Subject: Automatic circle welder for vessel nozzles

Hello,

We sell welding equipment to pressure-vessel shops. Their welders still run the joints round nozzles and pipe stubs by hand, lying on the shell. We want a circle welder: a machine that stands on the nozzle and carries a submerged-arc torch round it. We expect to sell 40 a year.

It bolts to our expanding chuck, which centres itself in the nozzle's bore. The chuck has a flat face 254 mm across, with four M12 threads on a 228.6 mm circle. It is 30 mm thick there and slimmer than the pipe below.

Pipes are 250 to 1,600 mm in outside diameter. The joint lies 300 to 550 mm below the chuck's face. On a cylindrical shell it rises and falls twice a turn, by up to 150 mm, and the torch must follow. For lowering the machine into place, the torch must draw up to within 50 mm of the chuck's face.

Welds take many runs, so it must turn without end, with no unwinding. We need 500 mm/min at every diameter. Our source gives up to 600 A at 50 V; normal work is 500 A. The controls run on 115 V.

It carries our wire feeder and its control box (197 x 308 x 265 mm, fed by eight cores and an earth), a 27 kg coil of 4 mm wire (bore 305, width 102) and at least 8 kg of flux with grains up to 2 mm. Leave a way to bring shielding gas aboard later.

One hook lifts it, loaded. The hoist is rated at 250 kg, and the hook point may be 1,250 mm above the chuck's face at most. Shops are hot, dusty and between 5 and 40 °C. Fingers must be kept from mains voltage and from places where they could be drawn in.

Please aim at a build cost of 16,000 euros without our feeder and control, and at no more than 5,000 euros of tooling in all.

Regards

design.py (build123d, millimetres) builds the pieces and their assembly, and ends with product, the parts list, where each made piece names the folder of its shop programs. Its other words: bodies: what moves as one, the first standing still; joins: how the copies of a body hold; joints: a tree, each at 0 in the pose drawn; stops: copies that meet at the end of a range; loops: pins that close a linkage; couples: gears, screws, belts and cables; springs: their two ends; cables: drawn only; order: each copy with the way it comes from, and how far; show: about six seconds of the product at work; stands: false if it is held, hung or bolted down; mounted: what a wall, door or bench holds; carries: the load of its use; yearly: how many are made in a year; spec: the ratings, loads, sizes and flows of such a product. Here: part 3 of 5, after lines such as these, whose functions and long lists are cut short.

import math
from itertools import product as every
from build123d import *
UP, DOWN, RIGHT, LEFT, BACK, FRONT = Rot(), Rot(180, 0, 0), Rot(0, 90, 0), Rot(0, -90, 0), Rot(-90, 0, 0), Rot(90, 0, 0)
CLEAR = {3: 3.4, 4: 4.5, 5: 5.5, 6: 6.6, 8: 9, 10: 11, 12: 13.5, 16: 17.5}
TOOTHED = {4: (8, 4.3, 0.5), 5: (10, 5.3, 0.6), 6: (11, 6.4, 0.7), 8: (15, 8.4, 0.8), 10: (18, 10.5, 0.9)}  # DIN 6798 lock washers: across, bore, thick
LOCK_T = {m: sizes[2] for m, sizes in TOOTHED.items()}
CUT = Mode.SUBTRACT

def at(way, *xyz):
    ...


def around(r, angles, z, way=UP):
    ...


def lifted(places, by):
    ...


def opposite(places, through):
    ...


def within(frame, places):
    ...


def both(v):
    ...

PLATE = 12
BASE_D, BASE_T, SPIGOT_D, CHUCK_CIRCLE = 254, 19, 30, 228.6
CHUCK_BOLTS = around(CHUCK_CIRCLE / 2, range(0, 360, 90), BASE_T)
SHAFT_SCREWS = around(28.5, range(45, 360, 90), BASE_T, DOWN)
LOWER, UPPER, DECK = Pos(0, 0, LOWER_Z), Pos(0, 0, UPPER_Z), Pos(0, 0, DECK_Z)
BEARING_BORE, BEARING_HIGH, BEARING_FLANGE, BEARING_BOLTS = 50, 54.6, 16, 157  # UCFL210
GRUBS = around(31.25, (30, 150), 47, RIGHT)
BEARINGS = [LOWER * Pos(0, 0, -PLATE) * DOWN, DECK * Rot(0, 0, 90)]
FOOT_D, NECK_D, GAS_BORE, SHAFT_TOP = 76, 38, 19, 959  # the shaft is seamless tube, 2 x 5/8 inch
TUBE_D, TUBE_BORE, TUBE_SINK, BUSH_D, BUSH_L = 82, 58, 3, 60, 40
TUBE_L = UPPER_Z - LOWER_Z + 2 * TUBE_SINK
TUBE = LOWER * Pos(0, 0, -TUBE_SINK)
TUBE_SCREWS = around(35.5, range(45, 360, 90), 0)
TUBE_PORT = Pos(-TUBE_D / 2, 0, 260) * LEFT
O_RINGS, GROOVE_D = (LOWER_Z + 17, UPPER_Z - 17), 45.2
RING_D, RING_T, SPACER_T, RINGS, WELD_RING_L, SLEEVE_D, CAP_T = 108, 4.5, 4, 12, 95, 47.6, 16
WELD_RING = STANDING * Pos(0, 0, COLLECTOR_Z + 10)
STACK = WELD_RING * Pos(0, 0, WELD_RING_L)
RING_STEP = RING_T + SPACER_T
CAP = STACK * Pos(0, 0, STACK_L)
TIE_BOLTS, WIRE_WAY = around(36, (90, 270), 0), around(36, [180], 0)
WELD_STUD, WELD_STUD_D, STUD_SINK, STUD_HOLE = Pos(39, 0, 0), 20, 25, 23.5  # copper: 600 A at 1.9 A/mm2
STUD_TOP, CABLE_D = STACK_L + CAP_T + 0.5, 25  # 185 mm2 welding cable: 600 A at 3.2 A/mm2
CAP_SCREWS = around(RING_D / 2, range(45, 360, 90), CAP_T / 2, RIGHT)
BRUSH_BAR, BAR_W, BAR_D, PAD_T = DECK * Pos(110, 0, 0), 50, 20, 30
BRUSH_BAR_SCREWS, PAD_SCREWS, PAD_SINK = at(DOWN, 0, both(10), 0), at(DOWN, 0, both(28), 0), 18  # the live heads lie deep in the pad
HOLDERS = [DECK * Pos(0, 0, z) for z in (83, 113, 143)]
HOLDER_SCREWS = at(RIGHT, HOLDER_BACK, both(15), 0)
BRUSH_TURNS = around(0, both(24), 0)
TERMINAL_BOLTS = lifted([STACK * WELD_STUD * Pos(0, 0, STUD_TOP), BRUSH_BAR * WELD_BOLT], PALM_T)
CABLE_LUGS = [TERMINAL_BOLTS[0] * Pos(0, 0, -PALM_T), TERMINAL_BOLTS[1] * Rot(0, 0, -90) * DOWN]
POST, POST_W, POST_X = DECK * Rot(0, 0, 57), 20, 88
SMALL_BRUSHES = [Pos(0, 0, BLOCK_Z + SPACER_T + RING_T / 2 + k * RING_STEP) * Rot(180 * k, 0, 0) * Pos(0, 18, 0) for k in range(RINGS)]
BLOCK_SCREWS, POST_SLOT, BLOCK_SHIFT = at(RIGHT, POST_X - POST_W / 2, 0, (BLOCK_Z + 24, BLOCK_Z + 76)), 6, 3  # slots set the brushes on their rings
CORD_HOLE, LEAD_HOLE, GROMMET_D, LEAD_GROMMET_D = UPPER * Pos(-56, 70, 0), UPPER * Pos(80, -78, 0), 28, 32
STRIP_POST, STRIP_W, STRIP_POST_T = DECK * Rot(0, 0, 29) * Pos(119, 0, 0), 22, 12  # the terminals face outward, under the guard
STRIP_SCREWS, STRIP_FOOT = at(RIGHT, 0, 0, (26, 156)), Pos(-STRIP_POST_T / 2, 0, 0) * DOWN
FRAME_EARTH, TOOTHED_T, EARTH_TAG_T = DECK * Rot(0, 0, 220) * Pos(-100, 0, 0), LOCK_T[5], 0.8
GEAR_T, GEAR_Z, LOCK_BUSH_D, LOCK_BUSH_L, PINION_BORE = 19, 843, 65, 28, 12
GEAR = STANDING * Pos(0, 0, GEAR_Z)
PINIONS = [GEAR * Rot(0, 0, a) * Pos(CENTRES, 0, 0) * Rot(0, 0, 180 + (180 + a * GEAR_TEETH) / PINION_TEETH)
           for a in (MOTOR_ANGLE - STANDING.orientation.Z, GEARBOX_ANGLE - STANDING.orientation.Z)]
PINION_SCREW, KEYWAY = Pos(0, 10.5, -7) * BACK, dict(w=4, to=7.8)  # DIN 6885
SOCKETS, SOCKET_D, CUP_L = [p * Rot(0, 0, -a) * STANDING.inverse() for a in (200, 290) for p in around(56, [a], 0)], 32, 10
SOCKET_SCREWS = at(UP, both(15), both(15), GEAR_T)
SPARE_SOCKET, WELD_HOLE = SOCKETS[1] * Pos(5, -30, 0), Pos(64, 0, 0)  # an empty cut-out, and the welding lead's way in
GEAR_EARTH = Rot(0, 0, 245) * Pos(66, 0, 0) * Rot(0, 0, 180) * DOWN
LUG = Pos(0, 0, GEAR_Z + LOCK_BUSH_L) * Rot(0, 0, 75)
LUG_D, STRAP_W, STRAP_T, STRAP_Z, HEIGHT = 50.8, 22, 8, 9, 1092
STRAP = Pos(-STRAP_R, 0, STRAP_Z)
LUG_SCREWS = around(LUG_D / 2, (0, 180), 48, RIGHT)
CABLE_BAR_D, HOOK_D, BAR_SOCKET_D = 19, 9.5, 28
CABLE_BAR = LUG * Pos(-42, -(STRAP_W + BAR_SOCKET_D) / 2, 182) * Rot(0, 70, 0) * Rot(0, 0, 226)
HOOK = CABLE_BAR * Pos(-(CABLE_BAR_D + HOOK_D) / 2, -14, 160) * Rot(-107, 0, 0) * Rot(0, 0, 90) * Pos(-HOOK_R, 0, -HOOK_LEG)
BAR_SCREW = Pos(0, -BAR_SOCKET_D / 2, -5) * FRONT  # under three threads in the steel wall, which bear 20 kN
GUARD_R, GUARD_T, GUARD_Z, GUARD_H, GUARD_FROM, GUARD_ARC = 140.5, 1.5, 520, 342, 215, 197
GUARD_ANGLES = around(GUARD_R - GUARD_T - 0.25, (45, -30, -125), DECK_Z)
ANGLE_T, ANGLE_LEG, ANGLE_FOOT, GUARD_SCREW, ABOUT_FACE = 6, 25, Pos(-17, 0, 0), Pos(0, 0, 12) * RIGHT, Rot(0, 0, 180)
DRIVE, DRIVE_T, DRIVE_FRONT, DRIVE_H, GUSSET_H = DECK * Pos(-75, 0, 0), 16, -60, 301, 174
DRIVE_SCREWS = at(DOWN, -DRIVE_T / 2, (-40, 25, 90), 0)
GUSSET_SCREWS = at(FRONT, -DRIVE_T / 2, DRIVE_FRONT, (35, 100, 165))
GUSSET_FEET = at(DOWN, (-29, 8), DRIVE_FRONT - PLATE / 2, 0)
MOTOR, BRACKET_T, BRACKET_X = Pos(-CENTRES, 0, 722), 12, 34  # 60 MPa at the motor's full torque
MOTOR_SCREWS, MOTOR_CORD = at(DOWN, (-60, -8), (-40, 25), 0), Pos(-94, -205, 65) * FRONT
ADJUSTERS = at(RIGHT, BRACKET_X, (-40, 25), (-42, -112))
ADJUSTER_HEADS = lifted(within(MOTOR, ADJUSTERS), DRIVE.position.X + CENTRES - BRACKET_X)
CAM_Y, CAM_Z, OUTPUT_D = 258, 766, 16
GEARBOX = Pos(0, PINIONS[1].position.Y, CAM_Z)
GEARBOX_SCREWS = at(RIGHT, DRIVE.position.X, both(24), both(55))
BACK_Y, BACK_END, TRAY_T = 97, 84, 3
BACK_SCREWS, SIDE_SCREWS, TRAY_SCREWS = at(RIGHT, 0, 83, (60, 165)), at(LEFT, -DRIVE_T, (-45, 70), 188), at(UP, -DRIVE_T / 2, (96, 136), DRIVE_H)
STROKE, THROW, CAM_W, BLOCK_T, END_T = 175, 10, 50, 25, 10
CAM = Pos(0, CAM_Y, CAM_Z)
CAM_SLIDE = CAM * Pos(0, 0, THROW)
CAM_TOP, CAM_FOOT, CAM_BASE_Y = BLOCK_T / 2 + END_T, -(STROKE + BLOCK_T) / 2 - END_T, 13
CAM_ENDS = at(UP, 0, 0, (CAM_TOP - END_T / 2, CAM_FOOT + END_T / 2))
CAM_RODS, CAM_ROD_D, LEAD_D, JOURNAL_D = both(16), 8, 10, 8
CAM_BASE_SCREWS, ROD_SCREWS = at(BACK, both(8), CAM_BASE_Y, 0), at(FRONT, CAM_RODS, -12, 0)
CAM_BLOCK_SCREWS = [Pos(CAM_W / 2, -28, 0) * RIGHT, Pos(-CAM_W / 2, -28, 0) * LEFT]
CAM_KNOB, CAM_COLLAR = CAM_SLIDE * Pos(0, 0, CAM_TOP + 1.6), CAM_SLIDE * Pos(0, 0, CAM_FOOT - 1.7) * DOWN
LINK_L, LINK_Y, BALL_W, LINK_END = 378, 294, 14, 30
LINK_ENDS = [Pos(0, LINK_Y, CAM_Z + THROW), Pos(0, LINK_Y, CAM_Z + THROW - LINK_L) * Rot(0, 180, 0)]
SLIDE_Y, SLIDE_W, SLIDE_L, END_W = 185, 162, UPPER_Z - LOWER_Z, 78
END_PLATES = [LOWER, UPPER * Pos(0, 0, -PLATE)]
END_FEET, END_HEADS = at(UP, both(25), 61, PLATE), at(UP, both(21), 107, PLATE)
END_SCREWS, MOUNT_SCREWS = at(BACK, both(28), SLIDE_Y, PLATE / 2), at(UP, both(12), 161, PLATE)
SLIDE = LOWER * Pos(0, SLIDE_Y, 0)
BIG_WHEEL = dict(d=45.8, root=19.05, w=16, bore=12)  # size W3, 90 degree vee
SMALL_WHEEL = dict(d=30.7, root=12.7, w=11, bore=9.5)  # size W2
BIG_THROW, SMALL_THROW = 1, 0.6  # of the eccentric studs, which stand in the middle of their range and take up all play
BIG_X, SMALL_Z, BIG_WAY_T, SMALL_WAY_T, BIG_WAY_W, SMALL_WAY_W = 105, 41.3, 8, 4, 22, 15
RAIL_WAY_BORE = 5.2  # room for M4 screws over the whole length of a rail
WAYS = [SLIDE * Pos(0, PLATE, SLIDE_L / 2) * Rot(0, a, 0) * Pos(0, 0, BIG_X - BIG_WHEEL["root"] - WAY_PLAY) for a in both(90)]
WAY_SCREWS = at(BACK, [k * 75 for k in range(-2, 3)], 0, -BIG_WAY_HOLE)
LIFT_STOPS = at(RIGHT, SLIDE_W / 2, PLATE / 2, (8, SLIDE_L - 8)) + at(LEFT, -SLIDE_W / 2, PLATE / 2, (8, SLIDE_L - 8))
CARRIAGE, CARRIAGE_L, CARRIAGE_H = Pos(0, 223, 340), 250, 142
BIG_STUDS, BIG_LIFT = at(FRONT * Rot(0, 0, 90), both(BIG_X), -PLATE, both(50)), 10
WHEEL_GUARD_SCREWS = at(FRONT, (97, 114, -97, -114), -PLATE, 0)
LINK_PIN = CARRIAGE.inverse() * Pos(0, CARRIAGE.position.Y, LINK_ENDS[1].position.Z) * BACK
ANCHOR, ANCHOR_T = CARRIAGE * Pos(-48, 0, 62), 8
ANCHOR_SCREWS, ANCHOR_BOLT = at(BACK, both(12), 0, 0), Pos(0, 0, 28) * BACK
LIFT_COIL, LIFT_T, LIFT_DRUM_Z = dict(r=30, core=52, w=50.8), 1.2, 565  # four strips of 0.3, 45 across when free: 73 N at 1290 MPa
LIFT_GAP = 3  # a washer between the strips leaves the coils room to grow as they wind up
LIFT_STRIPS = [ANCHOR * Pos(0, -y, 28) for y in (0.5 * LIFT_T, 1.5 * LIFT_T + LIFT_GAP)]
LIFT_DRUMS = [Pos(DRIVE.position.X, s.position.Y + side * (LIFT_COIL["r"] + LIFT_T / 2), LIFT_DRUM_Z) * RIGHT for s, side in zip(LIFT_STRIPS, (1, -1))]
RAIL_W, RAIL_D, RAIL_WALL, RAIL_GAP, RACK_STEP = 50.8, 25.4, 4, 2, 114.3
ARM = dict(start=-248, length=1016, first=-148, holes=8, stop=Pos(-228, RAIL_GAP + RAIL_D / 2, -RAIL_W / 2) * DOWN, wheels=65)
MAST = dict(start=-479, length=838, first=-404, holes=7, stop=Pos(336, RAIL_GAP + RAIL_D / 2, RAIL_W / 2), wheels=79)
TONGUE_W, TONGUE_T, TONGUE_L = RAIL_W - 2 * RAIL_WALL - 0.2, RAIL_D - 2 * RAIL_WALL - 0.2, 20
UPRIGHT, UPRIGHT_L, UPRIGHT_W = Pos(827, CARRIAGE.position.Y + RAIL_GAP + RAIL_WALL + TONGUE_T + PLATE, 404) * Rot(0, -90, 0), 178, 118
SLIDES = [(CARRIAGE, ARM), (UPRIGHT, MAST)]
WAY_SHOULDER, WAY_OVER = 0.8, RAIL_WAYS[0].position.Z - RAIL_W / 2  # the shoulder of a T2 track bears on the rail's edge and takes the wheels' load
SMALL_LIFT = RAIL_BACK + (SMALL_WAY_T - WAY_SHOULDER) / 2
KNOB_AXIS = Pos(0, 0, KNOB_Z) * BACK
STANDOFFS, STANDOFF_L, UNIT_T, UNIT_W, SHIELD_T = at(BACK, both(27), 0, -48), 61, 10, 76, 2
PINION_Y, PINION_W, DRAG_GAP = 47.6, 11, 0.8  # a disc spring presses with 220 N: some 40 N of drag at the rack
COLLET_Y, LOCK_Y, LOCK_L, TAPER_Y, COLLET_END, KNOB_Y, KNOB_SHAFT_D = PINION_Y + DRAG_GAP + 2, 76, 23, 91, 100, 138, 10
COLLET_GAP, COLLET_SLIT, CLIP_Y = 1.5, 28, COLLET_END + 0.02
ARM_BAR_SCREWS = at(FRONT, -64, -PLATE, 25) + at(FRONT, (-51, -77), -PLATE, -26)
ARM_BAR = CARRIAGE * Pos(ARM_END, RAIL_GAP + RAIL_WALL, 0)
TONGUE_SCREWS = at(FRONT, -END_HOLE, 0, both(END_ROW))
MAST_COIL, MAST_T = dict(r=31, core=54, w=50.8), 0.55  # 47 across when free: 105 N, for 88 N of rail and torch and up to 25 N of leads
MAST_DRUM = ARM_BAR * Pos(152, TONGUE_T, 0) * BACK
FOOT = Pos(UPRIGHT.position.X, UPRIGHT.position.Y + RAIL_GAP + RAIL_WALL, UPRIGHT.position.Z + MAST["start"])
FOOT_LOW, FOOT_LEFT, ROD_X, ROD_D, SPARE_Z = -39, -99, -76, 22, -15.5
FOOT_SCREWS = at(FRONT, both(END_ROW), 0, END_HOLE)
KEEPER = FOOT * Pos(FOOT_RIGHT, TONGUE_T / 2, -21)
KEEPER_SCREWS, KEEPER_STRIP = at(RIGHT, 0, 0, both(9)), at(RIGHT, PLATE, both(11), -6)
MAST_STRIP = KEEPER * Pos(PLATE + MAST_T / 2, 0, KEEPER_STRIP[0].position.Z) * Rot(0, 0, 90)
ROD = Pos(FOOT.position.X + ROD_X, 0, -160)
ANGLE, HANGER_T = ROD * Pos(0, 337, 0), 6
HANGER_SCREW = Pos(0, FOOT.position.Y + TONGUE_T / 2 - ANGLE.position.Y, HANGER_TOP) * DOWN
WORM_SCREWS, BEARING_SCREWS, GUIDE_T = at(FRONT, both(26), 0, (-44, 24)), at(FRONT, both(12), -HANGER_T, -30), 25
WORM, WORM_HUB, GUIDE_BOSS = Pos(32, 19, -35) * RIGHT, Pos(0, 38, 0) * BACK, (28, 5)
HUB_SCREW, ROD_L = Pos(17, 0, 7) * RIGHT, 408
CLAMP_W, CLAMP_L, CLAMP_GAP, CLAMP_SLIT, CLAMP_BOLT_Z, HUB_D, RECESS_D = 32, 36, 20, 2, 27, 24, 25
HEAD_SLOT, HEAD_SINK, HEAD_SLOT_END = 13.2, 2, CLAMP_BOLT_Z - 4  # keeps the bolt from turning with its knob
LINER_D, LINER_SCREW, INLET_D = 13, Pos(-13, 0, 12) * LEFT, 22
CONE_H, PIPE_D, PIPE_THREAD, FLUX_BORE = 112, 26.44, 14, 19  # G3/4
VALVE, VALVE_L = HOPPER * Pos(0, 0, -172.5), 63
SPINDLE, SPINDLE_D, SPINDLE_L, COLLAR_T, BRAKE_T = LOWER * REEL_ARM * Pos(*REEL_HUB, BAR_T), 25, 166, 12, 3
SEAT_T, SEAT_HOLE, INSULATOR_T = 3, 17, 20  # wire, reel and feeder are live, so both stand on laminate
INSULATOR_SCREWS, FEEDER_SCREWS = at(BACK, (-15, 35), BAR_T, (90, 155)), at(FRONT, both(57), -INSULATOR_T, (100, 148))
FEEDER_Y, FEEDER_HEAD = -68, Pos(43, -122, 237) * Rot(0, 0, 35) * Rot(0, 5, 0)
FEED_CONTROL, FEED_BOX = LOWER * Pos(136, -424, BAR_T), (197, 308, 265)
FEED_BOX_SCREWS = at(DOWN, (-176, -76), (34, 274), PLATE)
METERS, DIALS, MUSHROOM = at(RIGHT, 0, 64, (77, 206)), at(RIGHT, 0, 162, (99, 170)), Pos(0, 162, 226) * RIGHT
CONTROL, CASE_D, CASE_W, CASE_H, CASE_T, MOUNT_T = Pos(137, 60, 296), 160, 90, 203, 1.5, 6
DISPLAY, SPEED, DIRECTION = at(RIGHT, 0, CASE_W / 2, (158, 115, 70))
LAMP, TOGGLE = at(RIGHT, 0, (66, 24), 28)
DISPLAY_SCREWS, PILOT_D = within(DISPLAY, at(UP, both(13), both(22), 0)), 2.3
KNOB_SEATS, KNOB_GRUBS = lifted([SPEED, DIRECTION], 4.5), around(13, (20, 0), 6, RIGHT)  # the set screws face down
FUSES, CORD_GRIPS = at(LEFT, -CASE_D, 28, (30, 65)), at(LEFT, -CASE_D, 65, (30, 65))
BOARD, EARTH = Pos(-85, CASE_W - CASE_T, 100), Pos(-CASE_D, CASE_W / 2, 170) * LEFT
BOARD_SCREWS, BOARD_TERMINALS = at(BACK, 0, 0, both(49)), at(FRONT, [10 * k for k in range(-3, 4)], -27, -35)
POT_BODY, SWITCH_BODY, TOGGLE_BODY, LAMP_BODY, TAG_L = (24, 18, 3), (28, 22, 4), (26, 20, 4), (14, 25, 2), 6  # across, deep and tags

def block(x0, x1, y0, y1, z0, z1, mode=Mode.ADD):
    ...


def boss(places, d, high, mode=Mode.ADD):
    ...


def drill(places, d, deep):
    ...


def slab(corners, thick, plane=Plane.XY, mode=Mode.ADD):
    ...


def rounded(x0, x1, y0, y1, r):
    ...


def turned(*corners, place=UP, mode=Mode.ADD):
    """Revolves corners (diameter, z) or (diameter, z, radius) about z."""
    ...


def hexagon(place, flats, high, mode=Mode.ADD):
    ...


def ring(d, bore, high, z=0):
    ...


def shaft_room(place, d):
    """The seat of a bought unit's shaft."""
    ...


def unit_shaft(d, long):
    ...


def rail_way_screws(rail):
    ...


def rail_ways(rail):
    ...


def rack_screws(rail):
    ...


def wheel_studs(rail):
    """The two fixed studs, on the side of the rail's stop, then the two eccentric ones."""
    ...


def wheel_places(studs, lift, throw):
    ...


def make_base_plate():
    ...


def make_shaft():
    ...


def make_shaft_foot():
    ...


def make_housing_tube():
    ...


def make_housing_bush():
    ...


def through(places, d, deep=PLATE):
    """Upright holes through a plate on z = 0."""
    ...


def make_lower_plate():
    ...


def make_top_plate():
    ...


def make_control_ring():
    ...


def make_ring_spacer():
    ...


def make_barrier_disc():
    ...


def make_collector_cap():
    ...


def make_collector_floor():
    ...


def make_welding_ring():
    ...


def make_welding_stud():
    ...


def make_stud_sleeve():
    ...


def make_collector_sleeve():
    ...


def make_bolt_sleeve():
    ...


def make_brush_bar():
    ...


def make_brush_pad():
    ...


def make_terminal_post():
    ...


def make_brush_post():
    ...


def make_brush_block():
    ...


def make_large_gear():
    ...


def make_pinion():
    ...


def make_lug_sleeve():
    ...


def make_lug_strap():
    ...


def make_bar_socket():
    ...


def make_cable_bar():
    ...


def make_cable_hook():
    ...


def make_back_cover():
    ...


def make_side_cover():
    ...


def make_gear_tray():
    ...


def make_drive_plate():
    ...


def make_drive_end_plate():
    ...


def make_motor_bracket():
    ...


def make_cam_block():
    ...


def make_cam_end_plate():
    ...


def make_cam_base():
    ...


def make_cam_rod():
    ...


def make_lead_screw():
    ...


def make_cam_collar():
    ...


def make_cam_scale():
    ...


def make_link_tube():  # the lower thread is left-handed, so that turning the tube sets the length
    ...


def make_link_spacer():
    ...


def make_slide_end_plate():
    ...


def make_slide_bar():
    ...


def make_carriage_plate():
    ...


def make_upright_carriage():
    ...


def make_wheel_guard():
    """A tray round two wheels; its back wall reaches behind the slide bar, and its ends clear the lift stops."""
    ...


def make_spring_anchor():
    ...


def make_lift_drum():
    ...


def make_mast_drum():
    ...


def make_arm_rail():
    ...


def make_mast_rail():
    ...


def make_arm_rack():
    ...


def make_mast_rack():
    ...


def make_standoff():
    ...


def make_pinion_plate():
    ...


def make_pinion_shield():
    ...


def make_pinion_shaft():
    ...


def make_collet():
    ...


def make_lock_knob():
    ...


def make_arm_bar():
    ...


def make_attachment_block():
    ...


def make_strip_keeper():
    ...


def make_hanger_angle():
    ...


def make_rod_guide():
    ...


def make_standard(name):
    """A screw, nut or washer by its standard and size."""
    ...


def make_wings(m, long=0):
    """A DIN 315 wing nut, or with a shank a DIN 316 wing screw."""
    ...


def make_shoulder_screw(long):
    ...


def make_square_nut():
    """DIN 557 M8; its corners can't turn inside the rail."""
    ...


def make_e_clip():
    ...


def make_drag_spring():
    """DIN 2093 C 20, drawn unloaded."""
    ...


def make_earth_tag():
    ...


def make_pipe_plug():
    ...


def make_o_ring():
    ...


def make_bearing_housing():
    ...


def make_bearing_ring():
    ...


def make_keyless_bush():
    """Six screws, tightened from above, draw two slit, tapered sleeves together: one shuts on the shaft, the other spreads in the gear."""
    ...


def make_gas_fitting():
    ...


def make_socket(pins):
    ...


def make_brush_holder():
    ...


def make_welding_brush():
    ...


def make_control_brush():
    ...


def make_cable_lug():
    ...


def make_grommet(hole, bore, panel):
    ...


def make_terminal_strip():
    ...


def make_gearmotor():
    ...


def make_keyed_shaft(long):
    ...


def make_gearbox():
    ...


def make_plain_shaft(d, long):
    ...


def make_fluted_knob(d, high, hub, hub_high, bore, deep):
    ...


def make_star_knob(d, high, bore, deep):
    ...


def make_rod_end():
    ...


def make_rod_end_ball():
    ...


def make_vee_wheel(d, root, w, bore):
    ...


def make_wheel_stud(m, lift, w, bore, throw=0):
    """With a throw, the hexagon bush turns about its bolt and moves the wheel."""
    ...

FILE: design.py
def make_way(long, wide, thick, screws, bore, shoulder=0):
    """Hardened track with a 90 degree edge along x."""
    half, step = (thick + shoulder) / 2, [(-shoulder, -WAY_OVER), (0, -WAY_OVER)] if shoulder else []
    with BuildPart() as part:
        slab([(0, -wide), (thick, -wide), (thick, -half), (thick - half, 0), (-shoulder, -half), *step], long, Plane.YZ.offset(-long / 2))
        drill(lifted(screws, thick), bore, thick)
    return part.part


def make_coil(r, core, w):
    return ring(2 * r, core - 0.09, w, -w / 2)


def make_spring_strip(long, w, t, holes, m):
    """The drawn-out end of a constant-force spring, from its eye up along z."""
    with BuildPart() as part:
        slab([(-w / 2, -12, 0.35 * w), (w / 2, -12, 0.35 * w), (w / 2, long), (-w / 2, long)], t, Plane.XZ.offset(-t / 2))
        drill(at(FRONT, holes, -t / 2, 0), CLEAR[m], t)
    return part.part

def make_worm_box():
    with BuildPart() as part:
        slab(rounded(-32, 32, -50, 34, 4), WORM_HUB.position.Y, Plane.XZ.offset(-WORM_HUB.position.Y))
        drill([WORM_HUB], ROD_D + 1, WORM_HUB.position.Y)
        shaft_room(WORM_HUB, 34)
        shaft_room(WORM, KNOB_SHAFT_D)
        drill(WORM_SCREWS, 5, 11)
    return part.part


def make_worm_hub():
    with BuildPart() as part:
        unit_shaft(34, 14)
        drill([Pos(0, 0, 14)], ROD_D, 29)
        drill([HUB_SCREW], 6, 8)
    return part.part


def make_contact_tip():
    with BuildPart() as part:
        turned((4.3, 3), (7.5, 10), (10, 10), (10, 0), (12, 0), (12, -28), (8, -38), (4.3, -38))
    return part.part


def make_valve_body():
    end = VALVE_L / 2
    with BuildPart() as part:
        turned((0, -19), (36, -19), (39, -17), (39, 2), (41, 2), (41, 15), (36, 18), (0, 18))
        for way in (UP, DOWN):
            hexagon(way * Rot(0, 0, 15) * Pos(0, 0, 17), 31, end - 17)
            drill([way * Pos(0, 0, end)], PIPE_D, PIPE_THREAD)
        boss([BACK], 16, 33)
        drill([Pos(0, 0, end)], FLUX_BORE, VALVE_L)
        Sphere(15.1, mode=CUT)
        boss([BACK], 9.1, 33, CUT)
    return part.part


def make_valve_lever():
    with BuildPart() as part:
        Sphere(15)
        boss([BACK], 9, 42)
        drill([Pos(0, 0, 15)], FLUX_BORE, 30)
        slab([(33.3, 10), (36, 10), (36, -12), (48, -24), (48, -115), (45.3, -115), (45.3, -25), (33.3, -13)], 16, Plane.YZ.offset(-8))
        slab([(-9.5, -35), (9.5, -35), (9.5, -134, 8), (-9.5, -134, 8)], 5, Plane.XZ.offset(-49))
        hexagon(BACK * Pos(0, 0, 36), 13, 5)
    return part.part


def make_hose_clip():
    """Two halves, drawn as one with their screws; the collar grips the shank behind the barb."""
    with BuildPart() as part:
        boss([Pos(0, 0, -4)], 31, 22)
        block(*both(25), *both(6), -4, 18)
        boss([Pos(0, 0, -4)], INLET_D, 22, CUT)
        boss([UP], 25.4, 18, CUT)
        block(*both(25), *both(0.5), -4, 18, CUT)
        boss(at(BACK, both(20), -9, 7), 5, 18)
    return part.part

def make_reel():
    spokes, low, high, grip = around(0, range(85, 360, 90), 0), 41, 143, 160  # a 27 kg coil is 102 wide
    seat = 142  # the corners of the four seats lie within its bore of 305
    with BuildPart() as part:
        boss([Pos(0, 0, COLLAR_T + BRAKE_T)], 56, SPINDLE_L - COLLAR_T - BRAKE_T - 1)
        for z, way in ((low, DOWN), (high, UP)):
            face = Pos(0, 0, z) * way
            turned((320, 0), (440, 0), (440, 7, 3), (424, 7), (420, 3), (320, 3), place=face)
            for p in around(184, range(0, 360, 30), 3):
                turned((0, 0), (48, 0), (32, 17, 12), (0, 18), place=face * p)  # pressed domes
        for spoke in spokes:
            for z in (low - 3, high):
                slab(rounded(0, 170, -28, 28, 0), 3, Plane(spoke).offset(z))
            slab(rounded(seat - 3, seat, -55, 55, 0), high - low + 6, Plane(spoke).offset(low - 3))  # the coil sits on these
            slab(rounded(seat - 4, seat + 1, -18, 18, 0), 36, Plane(spoke).offset((low + high) / 2 - 18), CUT)
            slab([(20, low), (seat - 3, high - 10), (seat - 3, high), (20, high)], 3, Plane(spoke * FRONT).offset(-1.5))  # web
            slab(rounded(0, 160, -8, 8, 0), 4, Plane(spoke).offset(grip - 2))
        with Locations((0, 0, grip)):
            Torus(160, 6)  # hand ring
        through([UP], SPINDLE_D + 0.4, SPINDLE_L)
    return part.part


def make_wire_feeder():
    axis, head = Pos(0, FEEDER_Y, -12), FEEDER_HEAD
    with BuildPart() as part:
        turned((0, 0), (95, 0), (95, 123), (120, 123), (120, 133), (95, 133), (95, 281, 8), (0, 281), place=axis)
        block(-68, 68, -INSULATOR_T - 8, -INSULATOR_T, 85, 163)
        block(-24, 24, FEEDER_Y, -INSULATOR_T, 85, 163)
        block(-70, 70, -INSULATOR_T, 0, 100, 130, CUT)
        drill(lifted(FEEDER_SCREWS, 8), CLEAR[6], 8)
        for x0, x1, y0, y1, z0, z1 in ((-62, 70, 13, 26, -62, 62), (-70, -60, -42, 26, -72, 72), (52, 62, -48, 13, -78, 50), (-74, -70, -20, 10, -30, 40),
                                       (-12, 46, -14, 13, 8, 34), (22, 46, -34, 13, -48, 12), (4, 24, -20, 13, -62, -30), (62, 122, -21, 21, -20, 20),
                                       (-92, -70, -10, 10, -62, -10)):  # face plate, guides, idler arm and outlet
            slab(rounded(x0, x1, y0, y1, 0), z1 - z0, Plane(head).offset(z0))
        boss([head * Pos(-4, 14, -22) * FRONT], 56, 26)  # drive roll
        boss([head * Pos(-4, 14, 26) * FRONT], 40, 30)  # idler roll
        turned((0, 0), (20, 0), (20, 40), (42, 40), (42, 52, 3), (0, 52), place=head * Pos(4, 13, 4) * FRONT)  # pressure knob
        turned((0, -20), (14, -20), (14, -62), (24, -62), (28, -180), (0, -180), place=head * RIGHT)  # inlet guide
        boss([head * Pos(-192, 10, 4) * FRONT], 52, 14)
        boss([head * Pos(-192, 3, 4)], 12, 48)
        turned((0, 0), (30, 0), (30, -18), (58, -18), (58, -30), (0, -30), place=head * Pos(-86, 0, -58))  # straightener roll
    return part.part

def make_feeder_control():
    deep, wide, high = FEED_BOX
    with BuildPart() as part:
        for x0, x1, inset in ((-54, -52, 3), (-106, -54, 1), (-108, -106, 3), (-deep, -108, 1)):
            slab(rounded(inset, wide - inset, PLATE, high - inset, 3), x1 - x0, Plane.YZ.offset(x0))
        block(3 - deep, -121, 0, 70, 45, 229, CUT)  # cable bay
        for z, d, pins in ((184, 25, 3), (131, 27, 4), (76, 27, 6), (34, 30, 9)):
            socket = Pos(-79, 1, z) * FRONT
            boss([socket], d, 16)
            drill([socket * Pos(0, 0, 16)], d - 4, 8)
            boss(within(socket, around(d / 4, [k * 360 / pins for k in range(pins)], 8)), 2.4, 7)
        drill(FEED_BOX_SCREWS, 6, 12)
        slab(rounded(0, wide, 0, high, 3), 52, Plane.YZ.offset(-52))  # door
        block(0, 1, 128, wide - 6, 6, high - 6)
        boss(at(FRONT, -15, 0, 137), 12, 5)
        meter, dial = make_meter(), make_fluted_knob(26, 20, 40, 3, 0, 0)
        add([p * meter for p in METERS] + [p * dial for p in lifted(DIALS, 1)])
        with Locations(*[p * tick for p in DIALS for tick in around(24, range(45, 316, 27), 1)]):
            Box(5, 0.8, 0.8, mode=CUT)
        turned((0, 0), (42, 0), (42, 2.5), (28, 2.5), (28, 17), (40, 17), (40, 25), (16, 30, 10), (0, 30), place=MUSHROOM)
        boss(within(MUSHROOM, around(21, range(0, 360, 20), 17)), 4, 13, CUT)
        for button in at(RIGHT, 1, (193, 244), 38) + at(RIGHT, 1, 281, (75, 115)):
            hexagon(button, 18, 4)
            turned((0, 4), (16, 4), (16, 11), (13, 11), (13, 15, 1), (0, 15), place=button)
        hexagon(Pos(1, 281, 158) * RIGHT, 15, 4)
        boss([Pos(4, 281, 158) * RIGHT], 6, 20)
        boss(at(RIGHT, 1, (133, wide - 11), (11, high - 11)), 5, 2)
    return part.part


def make_meter():
    with BuildPart() as part:
        slab(rounded(-50, 50, -55, 55, 9), 16)
        chamfer(part.edges().group_by(Axis.Z)[-1], 2)
        slab(rounded(-44, 22, -50, 50, 6), 2, Plane.XY.offset(14), CUT)
        with Locations(*[Pos(25, 0, 14) * Rot(0, 0, a) * Pos(-55, 0, 0) for a in range(-45, 46, 9)]):
            Box(7, 0.8, 0.8, mode=CUT)
        slab(rounded(-56, -6, -0.5, 0.5, 0), 1, Plane(Pos(25, 0, 14) * Rot(0, 0, 45)))  # needle
    return part.part


def tags(back_d, deep, count):
    """The tips of the solder tags behind a panel part."""
    return around(back_d / 2 - 4, range(0, 360, 360 // count), -CASE_T - deep - TAG_L, DOWN)


def make_panel_part(body, m, proud, bore=0):
    """A body behind the panel, whose threaded bush passes through it."""
    with BuildPart() as part:
        drum = Pos(0, 0, -CASE_T)
        boss([drum * DOWN], *body[:2])
        boss([drum], m, proud + CASE_T)
        boss(lifted(tags(*body), -TAG_L), 2, TAG_L)
        if bore:
            shaft_room(Pos(0, 0, proud), bore)
    return part.part


def make_toggle_lever():
    with BuildPart() as part:
        Sphere(3.45)
        turned((0, 0), (3.5, 0), (6, 21, 2), (0, 21))
    return part.part


def make_toggle_body():
    with BuildPart() as part:
        add(make_panel_part(TOGGLE_BODY, 12, 9))
        with Locations((0, 0, 6)):
            Sphere(3.5, mode=CUT)
        turned((0, 6), (4.2, 6), (6.4, 9), (0, 9), mode=CUT)
    return part.part


def make_front_fitted(head_h):
    """A lamp or fuse holder that goes in from outside."""
    d, deep = 12, CASE_T + LAMP_BODY[1]
    with BuildPart() as part:
        turned((0, head_h), (16, head_h, 2), (16, 0), (d, 0), (d, -deep), (0, -deep))
        boss(lifted(tags(*LAMP_BODY), -TAG_L), 2, TAG_L)
    return part.part


def make_cord_grip():
    with BuildPart() as part:
        turned((8, 5), (18, 5), (18, 0), (15, 0), (15, -CASE_T - 0.1), (16, -CASE_T - 0.1), (13, -9), (8, -9))
    return part.part


def make_panel_nut(m):
    with BuildPart() as part:
        hexagon(UP, m + 3.5, 2.5)
        boss([UP], m, 2.5, CUT)
    return part.part


def make_pointer_knob():
    with BuildPart() as part:
        turned((0, 0), (20, 0), (18, 9), (0, 9))
        slab([(-17, 0), (0, -5), (13, -4, 2), (13, 4, 2), (0, 5)], 17)
        boss([UP], 6, 12, CUT)
        drill(KNOB_GRUBS[1:], 3, 12)
    return part.part


def make_speed_knob():
    with BuildPart() as part:
        add(make_fluted_knob(26, 18, 38, 2, 6, 12))
        drill(KNOB_GRUBS[:1], 3, 12)
    return part.part


def make_display():
    with BuildPart() as part:
        slab(rounded(-17, 17, -26, 26, 1), 6)
        slab(rounded(-9, 9, -18, 18, 0), 4, Plane.XY.offset(2), CUT)
        slab(rounded(-10, 10, -19, 19, 0), 18, Plane.XY.offset(-18))
        for y in (-12, -4, 4, 12):
            slab(rounded(-6, 6, y - 3, y + 3, 0), 0.5, Plane.XY.offset(2))
        drill(lifted(within(DISPLAY.inverse(), DISPLAY_SCREWS), 6), CLEAR[3], 6)
    return part.part


def make_speed_board():
    with BuildPart() as part:
        block(-45, 45, -5, 0, -55, 55)
        block(-40, 40, -14, -5, -10, 30)
        block(-44, 44, -15.6, -14, -42, 42)
        block(-38, 38, -27, -15.6, -40, -30)  # terminals
        block(0, 28, -32, -15.6, -15, 15)
        boss(at(FRONT, -22, -15.6, (-8, 18)), 13, 18)
        drill(BOARD_SCREWS, 4, 5)
    return part.part


STANDARD = {
    "Chuck bolt": "ISO4017 M12x40", "Shaft screw": "ISO4762 M10x25", "Tube screw": "ISO7380 M5x20", "Port plug": "ISO4026 M12x10",
    "Bearing grub screw": "ISO4026 M10x8", "Bearing bolt": "ISO4017 M16x50", "Bearing washer": "ISO7089 M16", "Bearing nut": "ISO4032 M16", "End plate screw": "ISO4762 M8x22", "Slide bar screw": "ISO4762 M6x25",
    "Way screw": "ISO7380 M6x20", "Lift stop": "ISO4762 M6x10", "Tie bolt": "ISO4017 M10x150", "Tie washer": "ISO7089 M10", "Cap set screw": "ISO4026 M6x30",
    "Brush bar screw": "ISO4762 M8x30", "Pad screw": "ISO4762 M8x30", "Holder screw": "ISO4762 M6x30", "Welding terminal bolt": "ISO4017 M10x25", "Terminal washer": "ISO7089 M10", "Post screw": "ISO4762 M10x30",
    "Brush block screw": "ISO4762 M5x35", "Brush block washer": "ISO7089 M5", "Terminal post screw": "ISO4762 M6x25", "Terminal strip screw": "ISO4762 M4x20", "Drive plate screw": "ISO4017 M8x30", "Drive end screw": "ISO4017 M6x25",
    "Motor screw": "ISO4762 M6x25", "Adjusting bolt": "ISO4017 M8x55", "Adjusting nut": "ISO4032 M8", "Gearbox screw": "ISO4762 M6x30", "Gearbox washer": "ISO7089 M6", "Gearbox nut": "ISO4032 M6",
    "Drive cover screw": "ISO7380 M5x12", "Frame earth screw": "ISO4762 M5x10", "Gear earth screw": "ISO4762 M5x10", "Pinion set screw": "ISO4026 M5x5",
    "Socket screw": "ISO7380 M3x25", "Lug screw": "ISO4026 M10x20", "Cable bar screw": "ISO4017 M10x12", "Cable bar lock nut": "ISO4035 M10", "Guard angle screw": "ISO4762 M5x16", "Guard screw": "ISO7380 M6x10",
    "Cam block screw": "ISO4026 M8x16", "Cam base screw": "ISO4762 M5x16", "Cam rod screw": "ISO4026 M4x8", "Cam knob screw": "ISO4026 M4x5", "Cam washer": "NYLON M8",
    "Link nut": "ISO4035 M10", "Link washer": "ISO7089 M10", "Crank pin": "ISO4017 M10x30", "Link bolt": "ISO4017 M10x90", "Anchor screw": "ISO4762 M5x16",
    "Anchor bolt": "ISO4017 M6x12", "Wheel guard screw": "ISO4762 M5x20", "Rail way screw": "ISO7380 M4x8", "Rack screw": "ISO4762 M5x12", "Rail stop": "ISO4762 M8x12", "Standoff screw": "ISO4762 M6x20",
    "Shield screw": "ISO4762 M6x25", "Collet nut": "ISO4035 M20x1.5", "Drag washer": "ISO7089 M10", "Knob screw": "ISO4026 M5x10", "Rail end screw": "ISO4762 M5x20", "Arm bar screw": "ISO4762 M6x25",
    "Keeper screw": "ISO4762 M5x16", "Strip screw": "ISO4762 M5x10", "Worm box screw": "ISO4762 M5x16", "Guide screw": "ISO4762 M5x30", "Hub screw": "ISO4026 M6x8",
    "Knuckle bolt": "ISO4017 M8x90", "Stub screw": "ISO10642 M8x30", "Collar screw": "ISO4026 M4x10", "Liner screw": "ISO4026 M6x8", "Strap stud": "ROD M6x70", "Support bolt": "ISO4017 M10x45", "Support nut": "ISO4032 M10",
    "Hopper clamp screw": "ISO4762 M6x25", "Reel bolt": "ISO4017 M12x35", "Reel nut": "ISO4032 M12", "Spindle bolt": "ISO4017 M12x35", "Spindle washer": "ISO7089 M12",
    "Bracket bolt": "ISO4017 M10x35", "Bracket nut": "ISO4032 M10", "Insulator screw": "ISO10642 M6x25", "Feeder screw": "ISO4762 M6x20", "Feeder control screw": "ISO4762 M6x20",
    "Mounting screw": "ISO4762 M6x16", "Hanging screw": "ISO7380 M5x16", "Hanging nut": "ISO4032 M5",
    "Control knob screw": "ISO4026 M3x8", "Board screw": "ISO7380 M4x6", "Earth screw": "ISO7380 M5x10", "Earth nut": "ISO4032 M5"}

EARTH_POINTS = [FRAME_EARTH, GEAR * GEAR_EARTH, *opposite([CONTROL * EARTH], CASE_T)]  # each is masked, and takes a toothed washer and a tag
BIG_WHEELS = wheel_places(within(CARRIAGE, BIG_STUDS), BIG_LIFT, BIG_THROW)
ARM_WHEELS, MAST_WHEELS = (wheel_places(within(frame, wheel_studs(rail)), SMALL_LIFT, SMALL_THROW) for frame, rail in SLIDES)

if __name__ == "__main__":
    shapes = {name: make_standard(name) for name in set(STANDARD.values())}

    def fit(name, places, frame=UP, lift=0):
        return [frame * p * shapes[STANDARD[name]] for p in lifted(places, lift)]

    def copies(shape, places, frame=UP):
        return [frame * p * shape for p in places]

    units = [frame for frame, _ in SLIDES]
    knobs = [u * KNOB_AXIS for u in units]
    standoffs = [u * p for u in units for p in STANDOFFS]
    arm_studs, mast_studs = (within(frame, wheel_studs(rail)) for frame, rail in SLIDES)
    big_stud, small_stud = (10, BIG_LIFT, BIG_WHEEL["w"], BIG_WHEEL["bore"]), (6, SMALL_LIFT, SMALL_WHEEL["w"], SMALL_WHEEL["bore"])
    bearing_bolts = [b * p for b in BEARINGS for p in around(BEARING_BOLTS / 2, (0, 180), 0)]
    bolt_heads = lifted(bearing_bolts[:2], BEARING_FLANGE) + opposite(bearing_bolts[2:], PLATE)
    bolt_nuts = opposite(bolt_heads, BEARING_FLANGE + PLATE)
    star_knobs = lifted(knobs, KNOB_Y) + [ANGLE * WORM * Pos(0, 0, 12)]
    drums = lifted(LIFT_DRUMS, ANCHOR.position.X - DRIVE.position.X)
    motor_shaft, gearbox_shaft = PINIONS[0] * Pos(0, 0, MOTOR.position.Z + 105 - GEAR_Z), PINIONS[1] * Pos(0, 0, CAM_Z + 52 - GEAR_Z)
    knuckle = ROD * Pos(HEAD_SINK - CLAMP_W / 2, 0, CLAMP_BOLT_Z) * LEFT
    inside = opposite([LAMP, *FUSES], CASE_T)
    cover_seats = within(DRIVE, lifted(SIDE_SCREWS + BACK_SCREWS, GUARD_T) + lifted(TRAY_SCREWS, TRAY_T))
    guard_seats = lifted([a * GUARD_SCREW for a in GUARD_ANGLES], GUARD_T + 0.25)
    end_seats = lifted(within(ARM_BAR, TONGUE_SCREWS) + within(FOOT, FOOT_SCREWS), RAIL_WALL)
    anchor_seats, strip_seats = within(ANCHOR, opposite([ANCHOR_BOLT], 2 * LIFT_T + LIFT_GAP)), within(KEEPER, lifted(KEEPER_STRIP, MAST_T))
    board_seats, stop_seats = within(CONTROL * BOARD, lifted(BOARD_SCREWS, CASE_T)), [frame * rail["stop"] for frame, rail in SLIDES]

    assembly = Compound(children=[
        UP * make_base_plate(),  # Base plate-1
        *fit("Chuck bolt", CHUCK_BOLTS),  # Chuck bolt
        UP * make_shaft(),  # Shaft-1
        UP * make_shaft_foot(),  # Shaft foot-1
        *fit("Shaft screw", SHAFT_SCREWS, lift=BASE_T - 10.5),  # Shaft screw
        Pos(0, 0, BASE_T - 5) * DOWN * make_pipe_plug(),  # Shaft plug-1
        Pos(0, 0, SHAFT_TOP) * make_gas_fitting(),  # Gas fitting-1
        *copies(make_o_ring(), at(UP, 0, 0, O_RINGS)),  # O-ring
        *copies(make_bearing_housing(), BEARINGS),  # Bearing housing
        *copies(make_bearing_ring(), BEARINGS),  # Bearing ring
        *fit("Bearing grub screw", [b * p for b in BEARINGS for p in GRUBS], lift=1.75),  # Bearing grub screw
        *fit("Bearing bolt", bolt_heads),  # Bearing bolt
        *fit("Bearing washer", bolt_nuts),  # Bearing washer
        *fit("Bearing nut", bolt_nuts, lift=3),  # Bearing nut
        TUBE * make_housing_tube(),  # Housing tube-1
        *copies(make_housing_bush(), at(UP, 0, 0, (0, TUBE_L - BUSH_L)), TUBE),  # Housing bush
        *fit("Port plug", [TUBE_PORT], TUBE),  # Port plug
        LOWER * Pos(0, 0, -PLATE) * make_lower_plate(),  # Lower plate-1
        UPPER * make_top_plate(),  # Top plate-1
        *fit("Tube screw", within(LOWER, opposite(TUBE_SCREWS, PLATE)) + within(DECK, TUBE_SCREWS)),  # Tube screw
        WELD_RING * make_collector_floor(),  # Collector floor-1
        WELD_RING * make_welding_ring(),  # Welding ring-1
        WELD_RING * make_collector_sleeve(),  # Collector sleeve-1
        STACK * WELD_STUD * make_welding_stud(),  # Welding stud-1
        STACK * WELD_STUD * make_stud_sleeve(),  # Stud sleeve-1
        *copies(make_bolt_sleeve(), TIE_BOLTS, STACK),  # Bolt sleeve
        STACK * make_barrier_disc(),  # Barrier disc-1
        *copies(make_ring_spacer(), at(UP, 0, 0, [k * RING_STEP for k in range(1, RINGS + 1)]), STACK),  # Ring spacer

        *copies(make_control_ring(), at(UP, 0, 0, [SPACER_T + k * RING_STEP for k in range(RINGS)]), STACK),  # Control ring
        CAP * make_collector_cap(),  # Collector cap-1
        *fit("Tie washer", TIE_BOLTS, CAP, CAP_T),  # Tie washer
        *fit("Tie bolt", TIE_BOLTS, CAP, CAP_T + 2),  # Tie bolt
        *fit("Cap set screw", CAP_SCREWS, CAP, -5),  # Cap set screw
        BRUSH_BAR * make_brush_pad(),  # Brush pad-1
        BRUSH_BAR * make_brush_bar(),  # Brush bar-1
        *fit("Brush bar screw", BRUSH_BAR_SCREWS, BRUSH_BAR, -PAD_SINK),  # Brush bar screw
        *fit("Pad screw", PAD_SCREWS, BRUSH_BAR, PLATE),  # Pad screw
        *copies(make_cable_lug(), CABLE_LUGS),  # Cable lug
        *fit("Terminal washer", TERMINAL_BOLTS),  # Terminal washer
        *copies(ring(*TOOTHED[10]), lifted(TERMINAL_BOLTS, 2)),  # Terminal lock washer
        *fit("Welding terminal bolt", TERMINAL_BOLTS, lift=2 + LOCK_T[10]),  # Welding terminal bolt
        CORD_HOLE * make_grommet(GROMMET_D, 22, PLATE),  # Grommet-1
        LEAD_HOLE * make_grommet(LEAD_GROMMET_D, CABLE_D, PLATE),  # Lead grommet-1
        *copies(make_brush_holder(), HOLDERS),  # Brush holder
        *copies(make_welding_brush(), [h * t for h in HOLDERS for t in BRUSH_TURNS]),  # Welding brush
        *fit("Holder screw", [h * p for h in HOLDERS for p in HOLDER_SCREWS], lift=BAR_D),  # Holder screw
        POST * make_brush_post(),  # Brush post-1
        *fit("Post screw", at(DOWN, POST_X, 0, -PLATE), POST),  # Post screw

        POST * make_brush_block(),  # Brush block-1
        *copies(make_control_brush(), SMALL_BRUSHES, POST),  # Control brush
        *fit("Brush block washer", BLOCK_SCREWS, POST, POST_W),  # Brush block washer
        *fit("Brush block screw", BLOCK_SCREWS, POST, POST_W + 1),  # Brush block screw
        STRIP_POST * make_terminal_post(),  # Terminal post-1
        *fit("Terminal post screw", [STRIP_FOOT], STRIP_POST, PLATE),  # Terminal post screw
        STRIP_POST * make_terminal_strip(),  # Terminal strip-1
        *fit("Terminal strip screw", STRIP_SCREWS, STRIP_POST, 8),  # Terminal strip screw
        *copies(ring(*TOOTHED[5]), EARTH_POINTS),  # Toothed washer
        *copies(make_earth_tag(), lifted(EARTH_POINTS, TOOTHED_T)),  # Earth tag
        *fit("Frame earth screw", EARTH_POINTS[:1], lift=TOOTHED_T + EARTH_TAG_T),  # Frame earth screw
        *fit("Gear earth screw", EARTH_POINTS[1:2], lift=TOOTHED_T + EARTH_TAG_T),  # Gear earth screw
        GEAR * make_large_gear(),  # Large gear-1
        GEAR * Rot(0, 0, 30) * make_keyless_bush(),  # Keyless bush-1
        GEAR * WELD_HOLE * make_grommet(LEAD_GROMMET_D, CABLE_D, GEAR_T),  # Gear grommet-1
        GEAR * SOCKETS[0] * make_socket(9),  # Nine-pin socket-1
        GEAR * SOCKETS[1] * make_socket(4),  # Four-pin socket-1
        *fit("Socket screw", [p * s for p in SOCKETS for s in SOCKET_SCREWS], GEAR),  # Socket screw
        LUG * make_lug_sleeve(),  # Lug sleeve-1
        LUG * STRAP * make_lug_strap(),  # Lug strap-1
        *fit("Lug screw", LUG_SCREWS, LUG, 20 - 5 - (LUG_D - NECK_D) / 2),  # Lug screw
        CABLE_BAR * make_bar_socket(),  # Bar socket-1
        CABLE_BAR * Pos(0, 0, -44) * make_cable_bar(),  # Cable bar-1
        HOOK * make_cable_hook(),  # Cable hook-1
        *fit("Cable bar lock nut", [BAR_SCREW], CABLE_BAR),  # Cable bar lock nut
        *fit("Cable bar screw", [BAR_SCREW], CABLE_BAR, 12 - (BAR_SOCKET_D - CABLE_BAR_D) / 2),  # Cable bar screw
        DRIVE * make_drive_plate(),  # Drive plate-1
        DRIVE * make_drive_end_plate(),  # Drive end plate-1
        *fit("Drive plate screw", DRIVE_SCREWS, DRIVE, PLATE),  # Drive plate screw
        *fit("Drive end screw", GUSSET_SCREWS + GUSSET_FEET, DRIVE, PLATE),  # Drive end screw
        MOTOR * make_motor_bracket(),  # Motor bracket-1
        MOTOR * make_gearmotor(),  # Gearmotor-1
        motor_shaft * make_keyed_shaft(36),  # Gearmotor shaft-1
        *fit("Motor screw", MOTOR_SCREWS, MOTOR, BRACKET_T),  # Motor screw
        *fit("Adjusting bolt", ADJUSTER_HEADS),  # Adjusting bolt
        *fit("Adjusting nut", opposite(ADJUSTER_HEADS, DRIVE_T) + within(MOTOR, ADJUSTERS + opposite(ADJUSTERS, BRACKET_T))),  # Adjusting nut
        GEARBOX * make_gearbox(),  # Gearbox-1
        gearbox_shaft * make_keyed_shaft(45),  # Gearbox input-1
        GEARBOX * Pos(0, 46, 0) * BACK * make_plain_shaft(OUTPUT_D, 63),  # Gearbox output-1
        *fit("Gearbox screw", GEARBOX_SCREWS, GEARBOX, 5),  # Gearbox screw
        *fit("Gearbox washer", opposite(GEARBOX_SCREWS, DRIVE_T), GEARBOX),  # Gearbox washer
        *fit("Gearbox nut", opposite(GEARBOX_SCREWS, DRIVE_T + 1.6), GEARBOX),  # Gearbox nut
        DRIVE * make_side_cover(),  # Side cover-1
        DRIVE * make_back_cover(),  # Back cover-1
        DECK * Pos(0, 0, DRIVE_H) * make_gear_tray(),  # Gear tray-1
        *copies(ring(*TOOTHED[5]), cover_seats),  # Cover lock washer
        *fit("Drive cover screw", cover_seats, lift=LOCK_T[5]),  # Drive cover screw
        *copies(make_pinion(), PINIONS),  # Pinion
        *fit("Pinion set screw", [p * PINION_SCREW for p in PINIONS], lift=0.5),  # Pinion set screw
        CAM * make_cam_block(),  # Cam block-1
        *fit("Cam block screw", CAM_BLOCK_SCREWS, CAM, -1),  # Cam block screw
        *copies(make_cam_end_plate(), CAM_ENDS, CAM_SLIDE),  # Cam end plate
        CAM_SLIDE * make_cam_base(),  # Cam base-1
        *copies(make_cam_rod(), at(UP, CAM_RODS, 0, 0), CAM_SLIDE),  # Cam rod
        *fit("Cam base screw", [e * p for e in CAM_ENDS for p in CAM_BASE_SCREWS], CAM_SLIDE, PLATE - 5.5),  # Cam base screw
        *fit("Cam rod screw", [e * p for e in CAM_ENDS for p in ROD_SCREWS], CAM_SLIDE),  # Cam rod screw
        CAM_SLIDE * Pos(CAM_W / 2, CAM_BASE_Y + 1, 0) * RIGHT * Rot(0, 0, 180) * Pos(0, -10, 0) * make_cam_scale(),  # Cam scale-1
        CAM_SLIDE * make_lead_screw(),  # Lead screw-1
        *fit("Cam washer", [CAM_KNOB, CAM_COLLAR], lift=-1.6),  # Cam washer
        CAM_KNOB * make_fluted_knob(45, 30, 20, 14, JOURNAL_D, 18),  # Cam knob-1
        CAM_COLLAR * make_cam_collar(),  # Cam collar-1
        *fit("Cam knob screw", [CAM_KNOB * Pos(9, 0, 7) * RIGHT, CAM_COLLAR * Pos(9, 0, 4) * RIGHT]),  # Cam knob screw
        LINK_ENDS[0] * make_link_tube(),  # Link tube-1
        LINK_ENDS[0] * make_rod_end(),  # Rod end-1
        LINK_ENDS[0] * make_rod_end_ball(),  # Rod end ball-1
        *fit("Link nut", LINK_ENDS[:1], lift=-LINK_END),  # Link nut
        LINK_ENDS[1] * make_rod_end(),  # Left rod end-1
        LINK_ENDS[1] * make_rod_end_ball(),  # Left rod end ball-1
        *fit("Link nut", LINK_ENDS[1:], lift=-LINK_END),  # Left link nut
        *fit("Link washer", at(BACK, 0, (-BALL_W / 2 - 4, -BALL_W / 2 - 2), 0), LINK_ENDS[0]),  # Link washer
        *fit("Crank pin", at(BACK, 0, BALL_W / 2, 0), LINK_ENDS[0]),  # Crank pin
        CARRIAGE * LINK_PIN * make_link_spacer(),  # Link spacer-1
        *fit("Link bolt", at(BACK, 0, BALL_W / 2, 0), LINK_ENDS[1]),  # Link bolt
        *copies(make_slide_end_plate(), END_PLATES),  # Slide end plate
        *fit("End plate screw", within(LOWER, opposite(END_FEET, 2 * PLATE)) + within(UPPER, END_HEADS)),  # End plate screw
        SLIDE * make_slide_bar(),  # Slide bar-1
        *fit("Slide bar screw", [e * p for e in END_PLATES for p in END_SCREWS], lift=PLATE),  # Slide bar screw
        *copies(make_way(SLIDE_L - 30, BIG_WAY_W, BIG_WAY_T, WAY_SCREWS, CLEAR[6]), WAYS),  # Slide way
        *fit("Way screw", [w * p for w in WAYS for p in WAY_SCREWS], lift=BIG_WAY_T),  # Way screw
        *fit("Lift stop", LIFT_STOPS, SLIDE),  # Lift stop
        CARRIAGE * make_carriage_plate(),  # Carriage plate-1
        *copies(make_wheel_stud(*big_stud), BIG_STUDS[:2], CARRIAGE),  # Large stud
        *copies(make_vee_wheel(**BIG_WHEEL), BIG_WHEELS[:2]),  # Large wheel
        *copies(make_wheel_stud(*big_stud, BIG_THROW), BIG_STUDS[2:], CARRIAGE),  # Large eccentric stud
        *copies(make_vee_wheel(**BIG_WHEEL), BIG_WHEELS[2:]),  # Large eccentric wheel
        *copies(make_wheel_stud(*small_stud), arm_studs[:2] + mast_studs[:2]),  # Small stud
        *copies(make_vee_wheel(**SMALL_WHEEL), ARM_WHEELS[:2] + MAST_WHEELS[:2]),  # Small wheel
        *copies(make_wheel_stud(*small_stud, SMALL_THROW), arm_studs[2:] + mast_studs[2:]),  # Small eccentric stud
        *copies(make_vee_wheel(**SMALL_WHEEL), ARM_WHEELS[2:] + MAST_WHEELS[2:]),  # Small eccentric wheel
        ANCHOR * make_spring_anchor(),  # Spring anchor-1
        *fit("Anchor screw", ANCHOR_SCREWS, ANCHOR, ANCHOR_T),  # Anchor screw
        *copies(ring(17, 6.4, LIFT_GAP), opposite([ANCHOR_BOLT], LIFT_T), ANCHOR),  # Anchor washer
        *copies(ring(*TOOTHED[6]), anchor_seats),  # Anchor lock washer
        *fit("Anchor bolt", anchor_seats, lift=LOCK_T[6]),  # Anchor bolt
        *copies(make_wheel_guard(), [UP, Rot(0, 180, 0)], CARRIAGE),  # Wheel guard
        *fit("Wheel guard screw", WHEEL_GUARD_SCREWS, CARRIAGE, PLATE),  # Wheel guard screw
        *copies(make_lift_drum(), LIFT_DRUMS),  # Lift drum
        *copies(make_shoulder_screw(60), LIFT_DRUMS),  # Lift drum screw
        *copies(make_coil(**LIFT_COIL), drums),  # Lift spring coil
        *copies(make_spring_strip(LIFT_DRUM_Z - LIFT_STRIPS[0].position.Z, LIFT_COIL["w"], LIFT_T, 0, 6), LIFT_STRIPS),  # Lift spring
        CARRIAGE * make_arm_rail(),  # Arm rail-1
        UPRIGHT * make_mast_rail(),  # Mast rail-1
        *copies(make_way(ARM["length"], SMALL_WAY_W, SMALL_WAY_T, rail_way_screws(ARM), RAIL_WAY_BORE, WAY_SHOULDER), rail_ways(ARM), CARRIAGE),  # Arm way
        *copies(make_way(MAST["length"], SMALL_WAY_W, SMALL_WAY_T, rail_way_screws(MAST), RAIL_WAY_BORE, WAY_SHOULDER), rail_ways(MAST), UPRIGHT),  # Mast way
        *fit("Rail way screw", [frame * w * p for frame, rail in SLIDES for w in rail_ways(rail) for p in rail_way_screws(rail)], lift=SMALL_WAY_T),  # Rail way screw
        CARRIAGE * make_arm_rack(),  # Arm rack-1
        UPRIGHT * make_mast_rack(),  # Mast rack-1
        *fit("Rack screw", [frame * p for frame, rail in SLIDES for p in rack_screws(rail)], lift=RAIL_WALL),  # Rack screw
        *copies(ring(*TOOTHED[8]), stop_seats),  # Stop lock washer
        *fit("Rail stop", stop_seats, lift=LOCK_T[8]),  # Rail stop
        *copies(make_square_nut(), opposite(stop_seats, RAIL_WALL)),  # Rail stop nut
        *copies(make_standoff(), standoffs),  # Standoff

        *fit("Standoff screw", opposite(standoffs, PLATE - 6.5)),  # Standoff screw
        *copies(make_pinion_plate(), units),  # Pinion plate
        *copies(make_pinion_shield(), units),  # Pinion shield
        *fit("Shield screw", standoffs, lift=STANDOFF_L + UNIT_T + SHIELD_T),  # Shield screw
        *copies(make_collet(), knobs),  # Collet
        *fit("Collet nut", knobs, lift=STANDOFF_L - 10),  # Collet nut
        *copies(make_lock_knob(), knobs),  # Lock knob
        *copies(make_pinion_shaft(), [k * Rot(0, 0, -90) for k in knobs]),  # Pinion shaft
        *fit("Drag washer", knobs, lift=PINION_Y + DRAG_GAP),  # Drag washer
        *copies(make_drag_spring(), opposite(knobs, -PINION_Y - DRAG_GAP)),  # Drag spring
        *copies(make_e_clip(), lifted(knobs, CLIP_Y)),  # Shaft clip
        *copies(make_star_knob(60, 28, KNOB_SHAFT_D, 21), star_knobs),  # Star knob
        *fit("Knob screw", [k * Pos(15, 0, 8) * RIGHT for k in star_knobs]),  # Knob screw
        ARM_BAR * make_arm_bar(),  # Arm bar-1
        *copies(ring(*TOOTHED[5]), end_seats),  # Rail end lock washer
        *fit("Rail end screw", end_seats, lift=LOCK_T[5]),  # Rail end screw
        UPRIGHT * make_upright_carriage(),  # Upright carriage-1
        *fit("Arm bar screw", ARM_BAR_SCREWS, UPRIGHT, TONGUE_T),  # Arm bar screw
        MAST_DRUM * make_mast_drum(),  # Mast drum-1
        MAST_DRUM * make_shoulder_screw(60),  # Mast drum screw-1
        MAST_DRUM * Pos(0, 0, KEEPER.position.Y - MAST_DRUM.position.Y) * make_coil(**MAST_COIL),  # Mast spring coil-1

        MAST_STRIP * make_spring_strip(MAST_DRUM.position.Z - MAST_STRIP.position.Z, MAST_COIL["w"], MAST_T, [p.position.Y for p in KEEPER_STRIP], 5),  # Mast spring-1
        FOOT * make_attachment_block(),  # Attachment block-1
        KEEPER * make_strip_keeper(),  # Strip keeper-1
        *fit("Keeper screw", KEEPER_SCREWS, KEEPER, PLATE - 5.5),  # Keeper screw
        *copies(ring(*TOOTHED[5]), strip_seats),  # Strip lock washer
        *fit("Strip screw", strip_seats, lift=LOCK_T[5]),  # Strip screw
        ANGLE * make_hanger_angle(),  # Hanger angle-1
        ANGLE * HANGER_SCREW * Pos(0, 0, HANGER_T) * make_wings(10, 16),  # Hanger wing screw-1
        ANGLE * make_rod_guide(),  # Rod guide-1
        *fit("Guide screw", BEARING_SCREWS, ANGLE, GUIDE_T),  # Guide screw
        ANGLE * make_worm_box(),  # Worm box-1
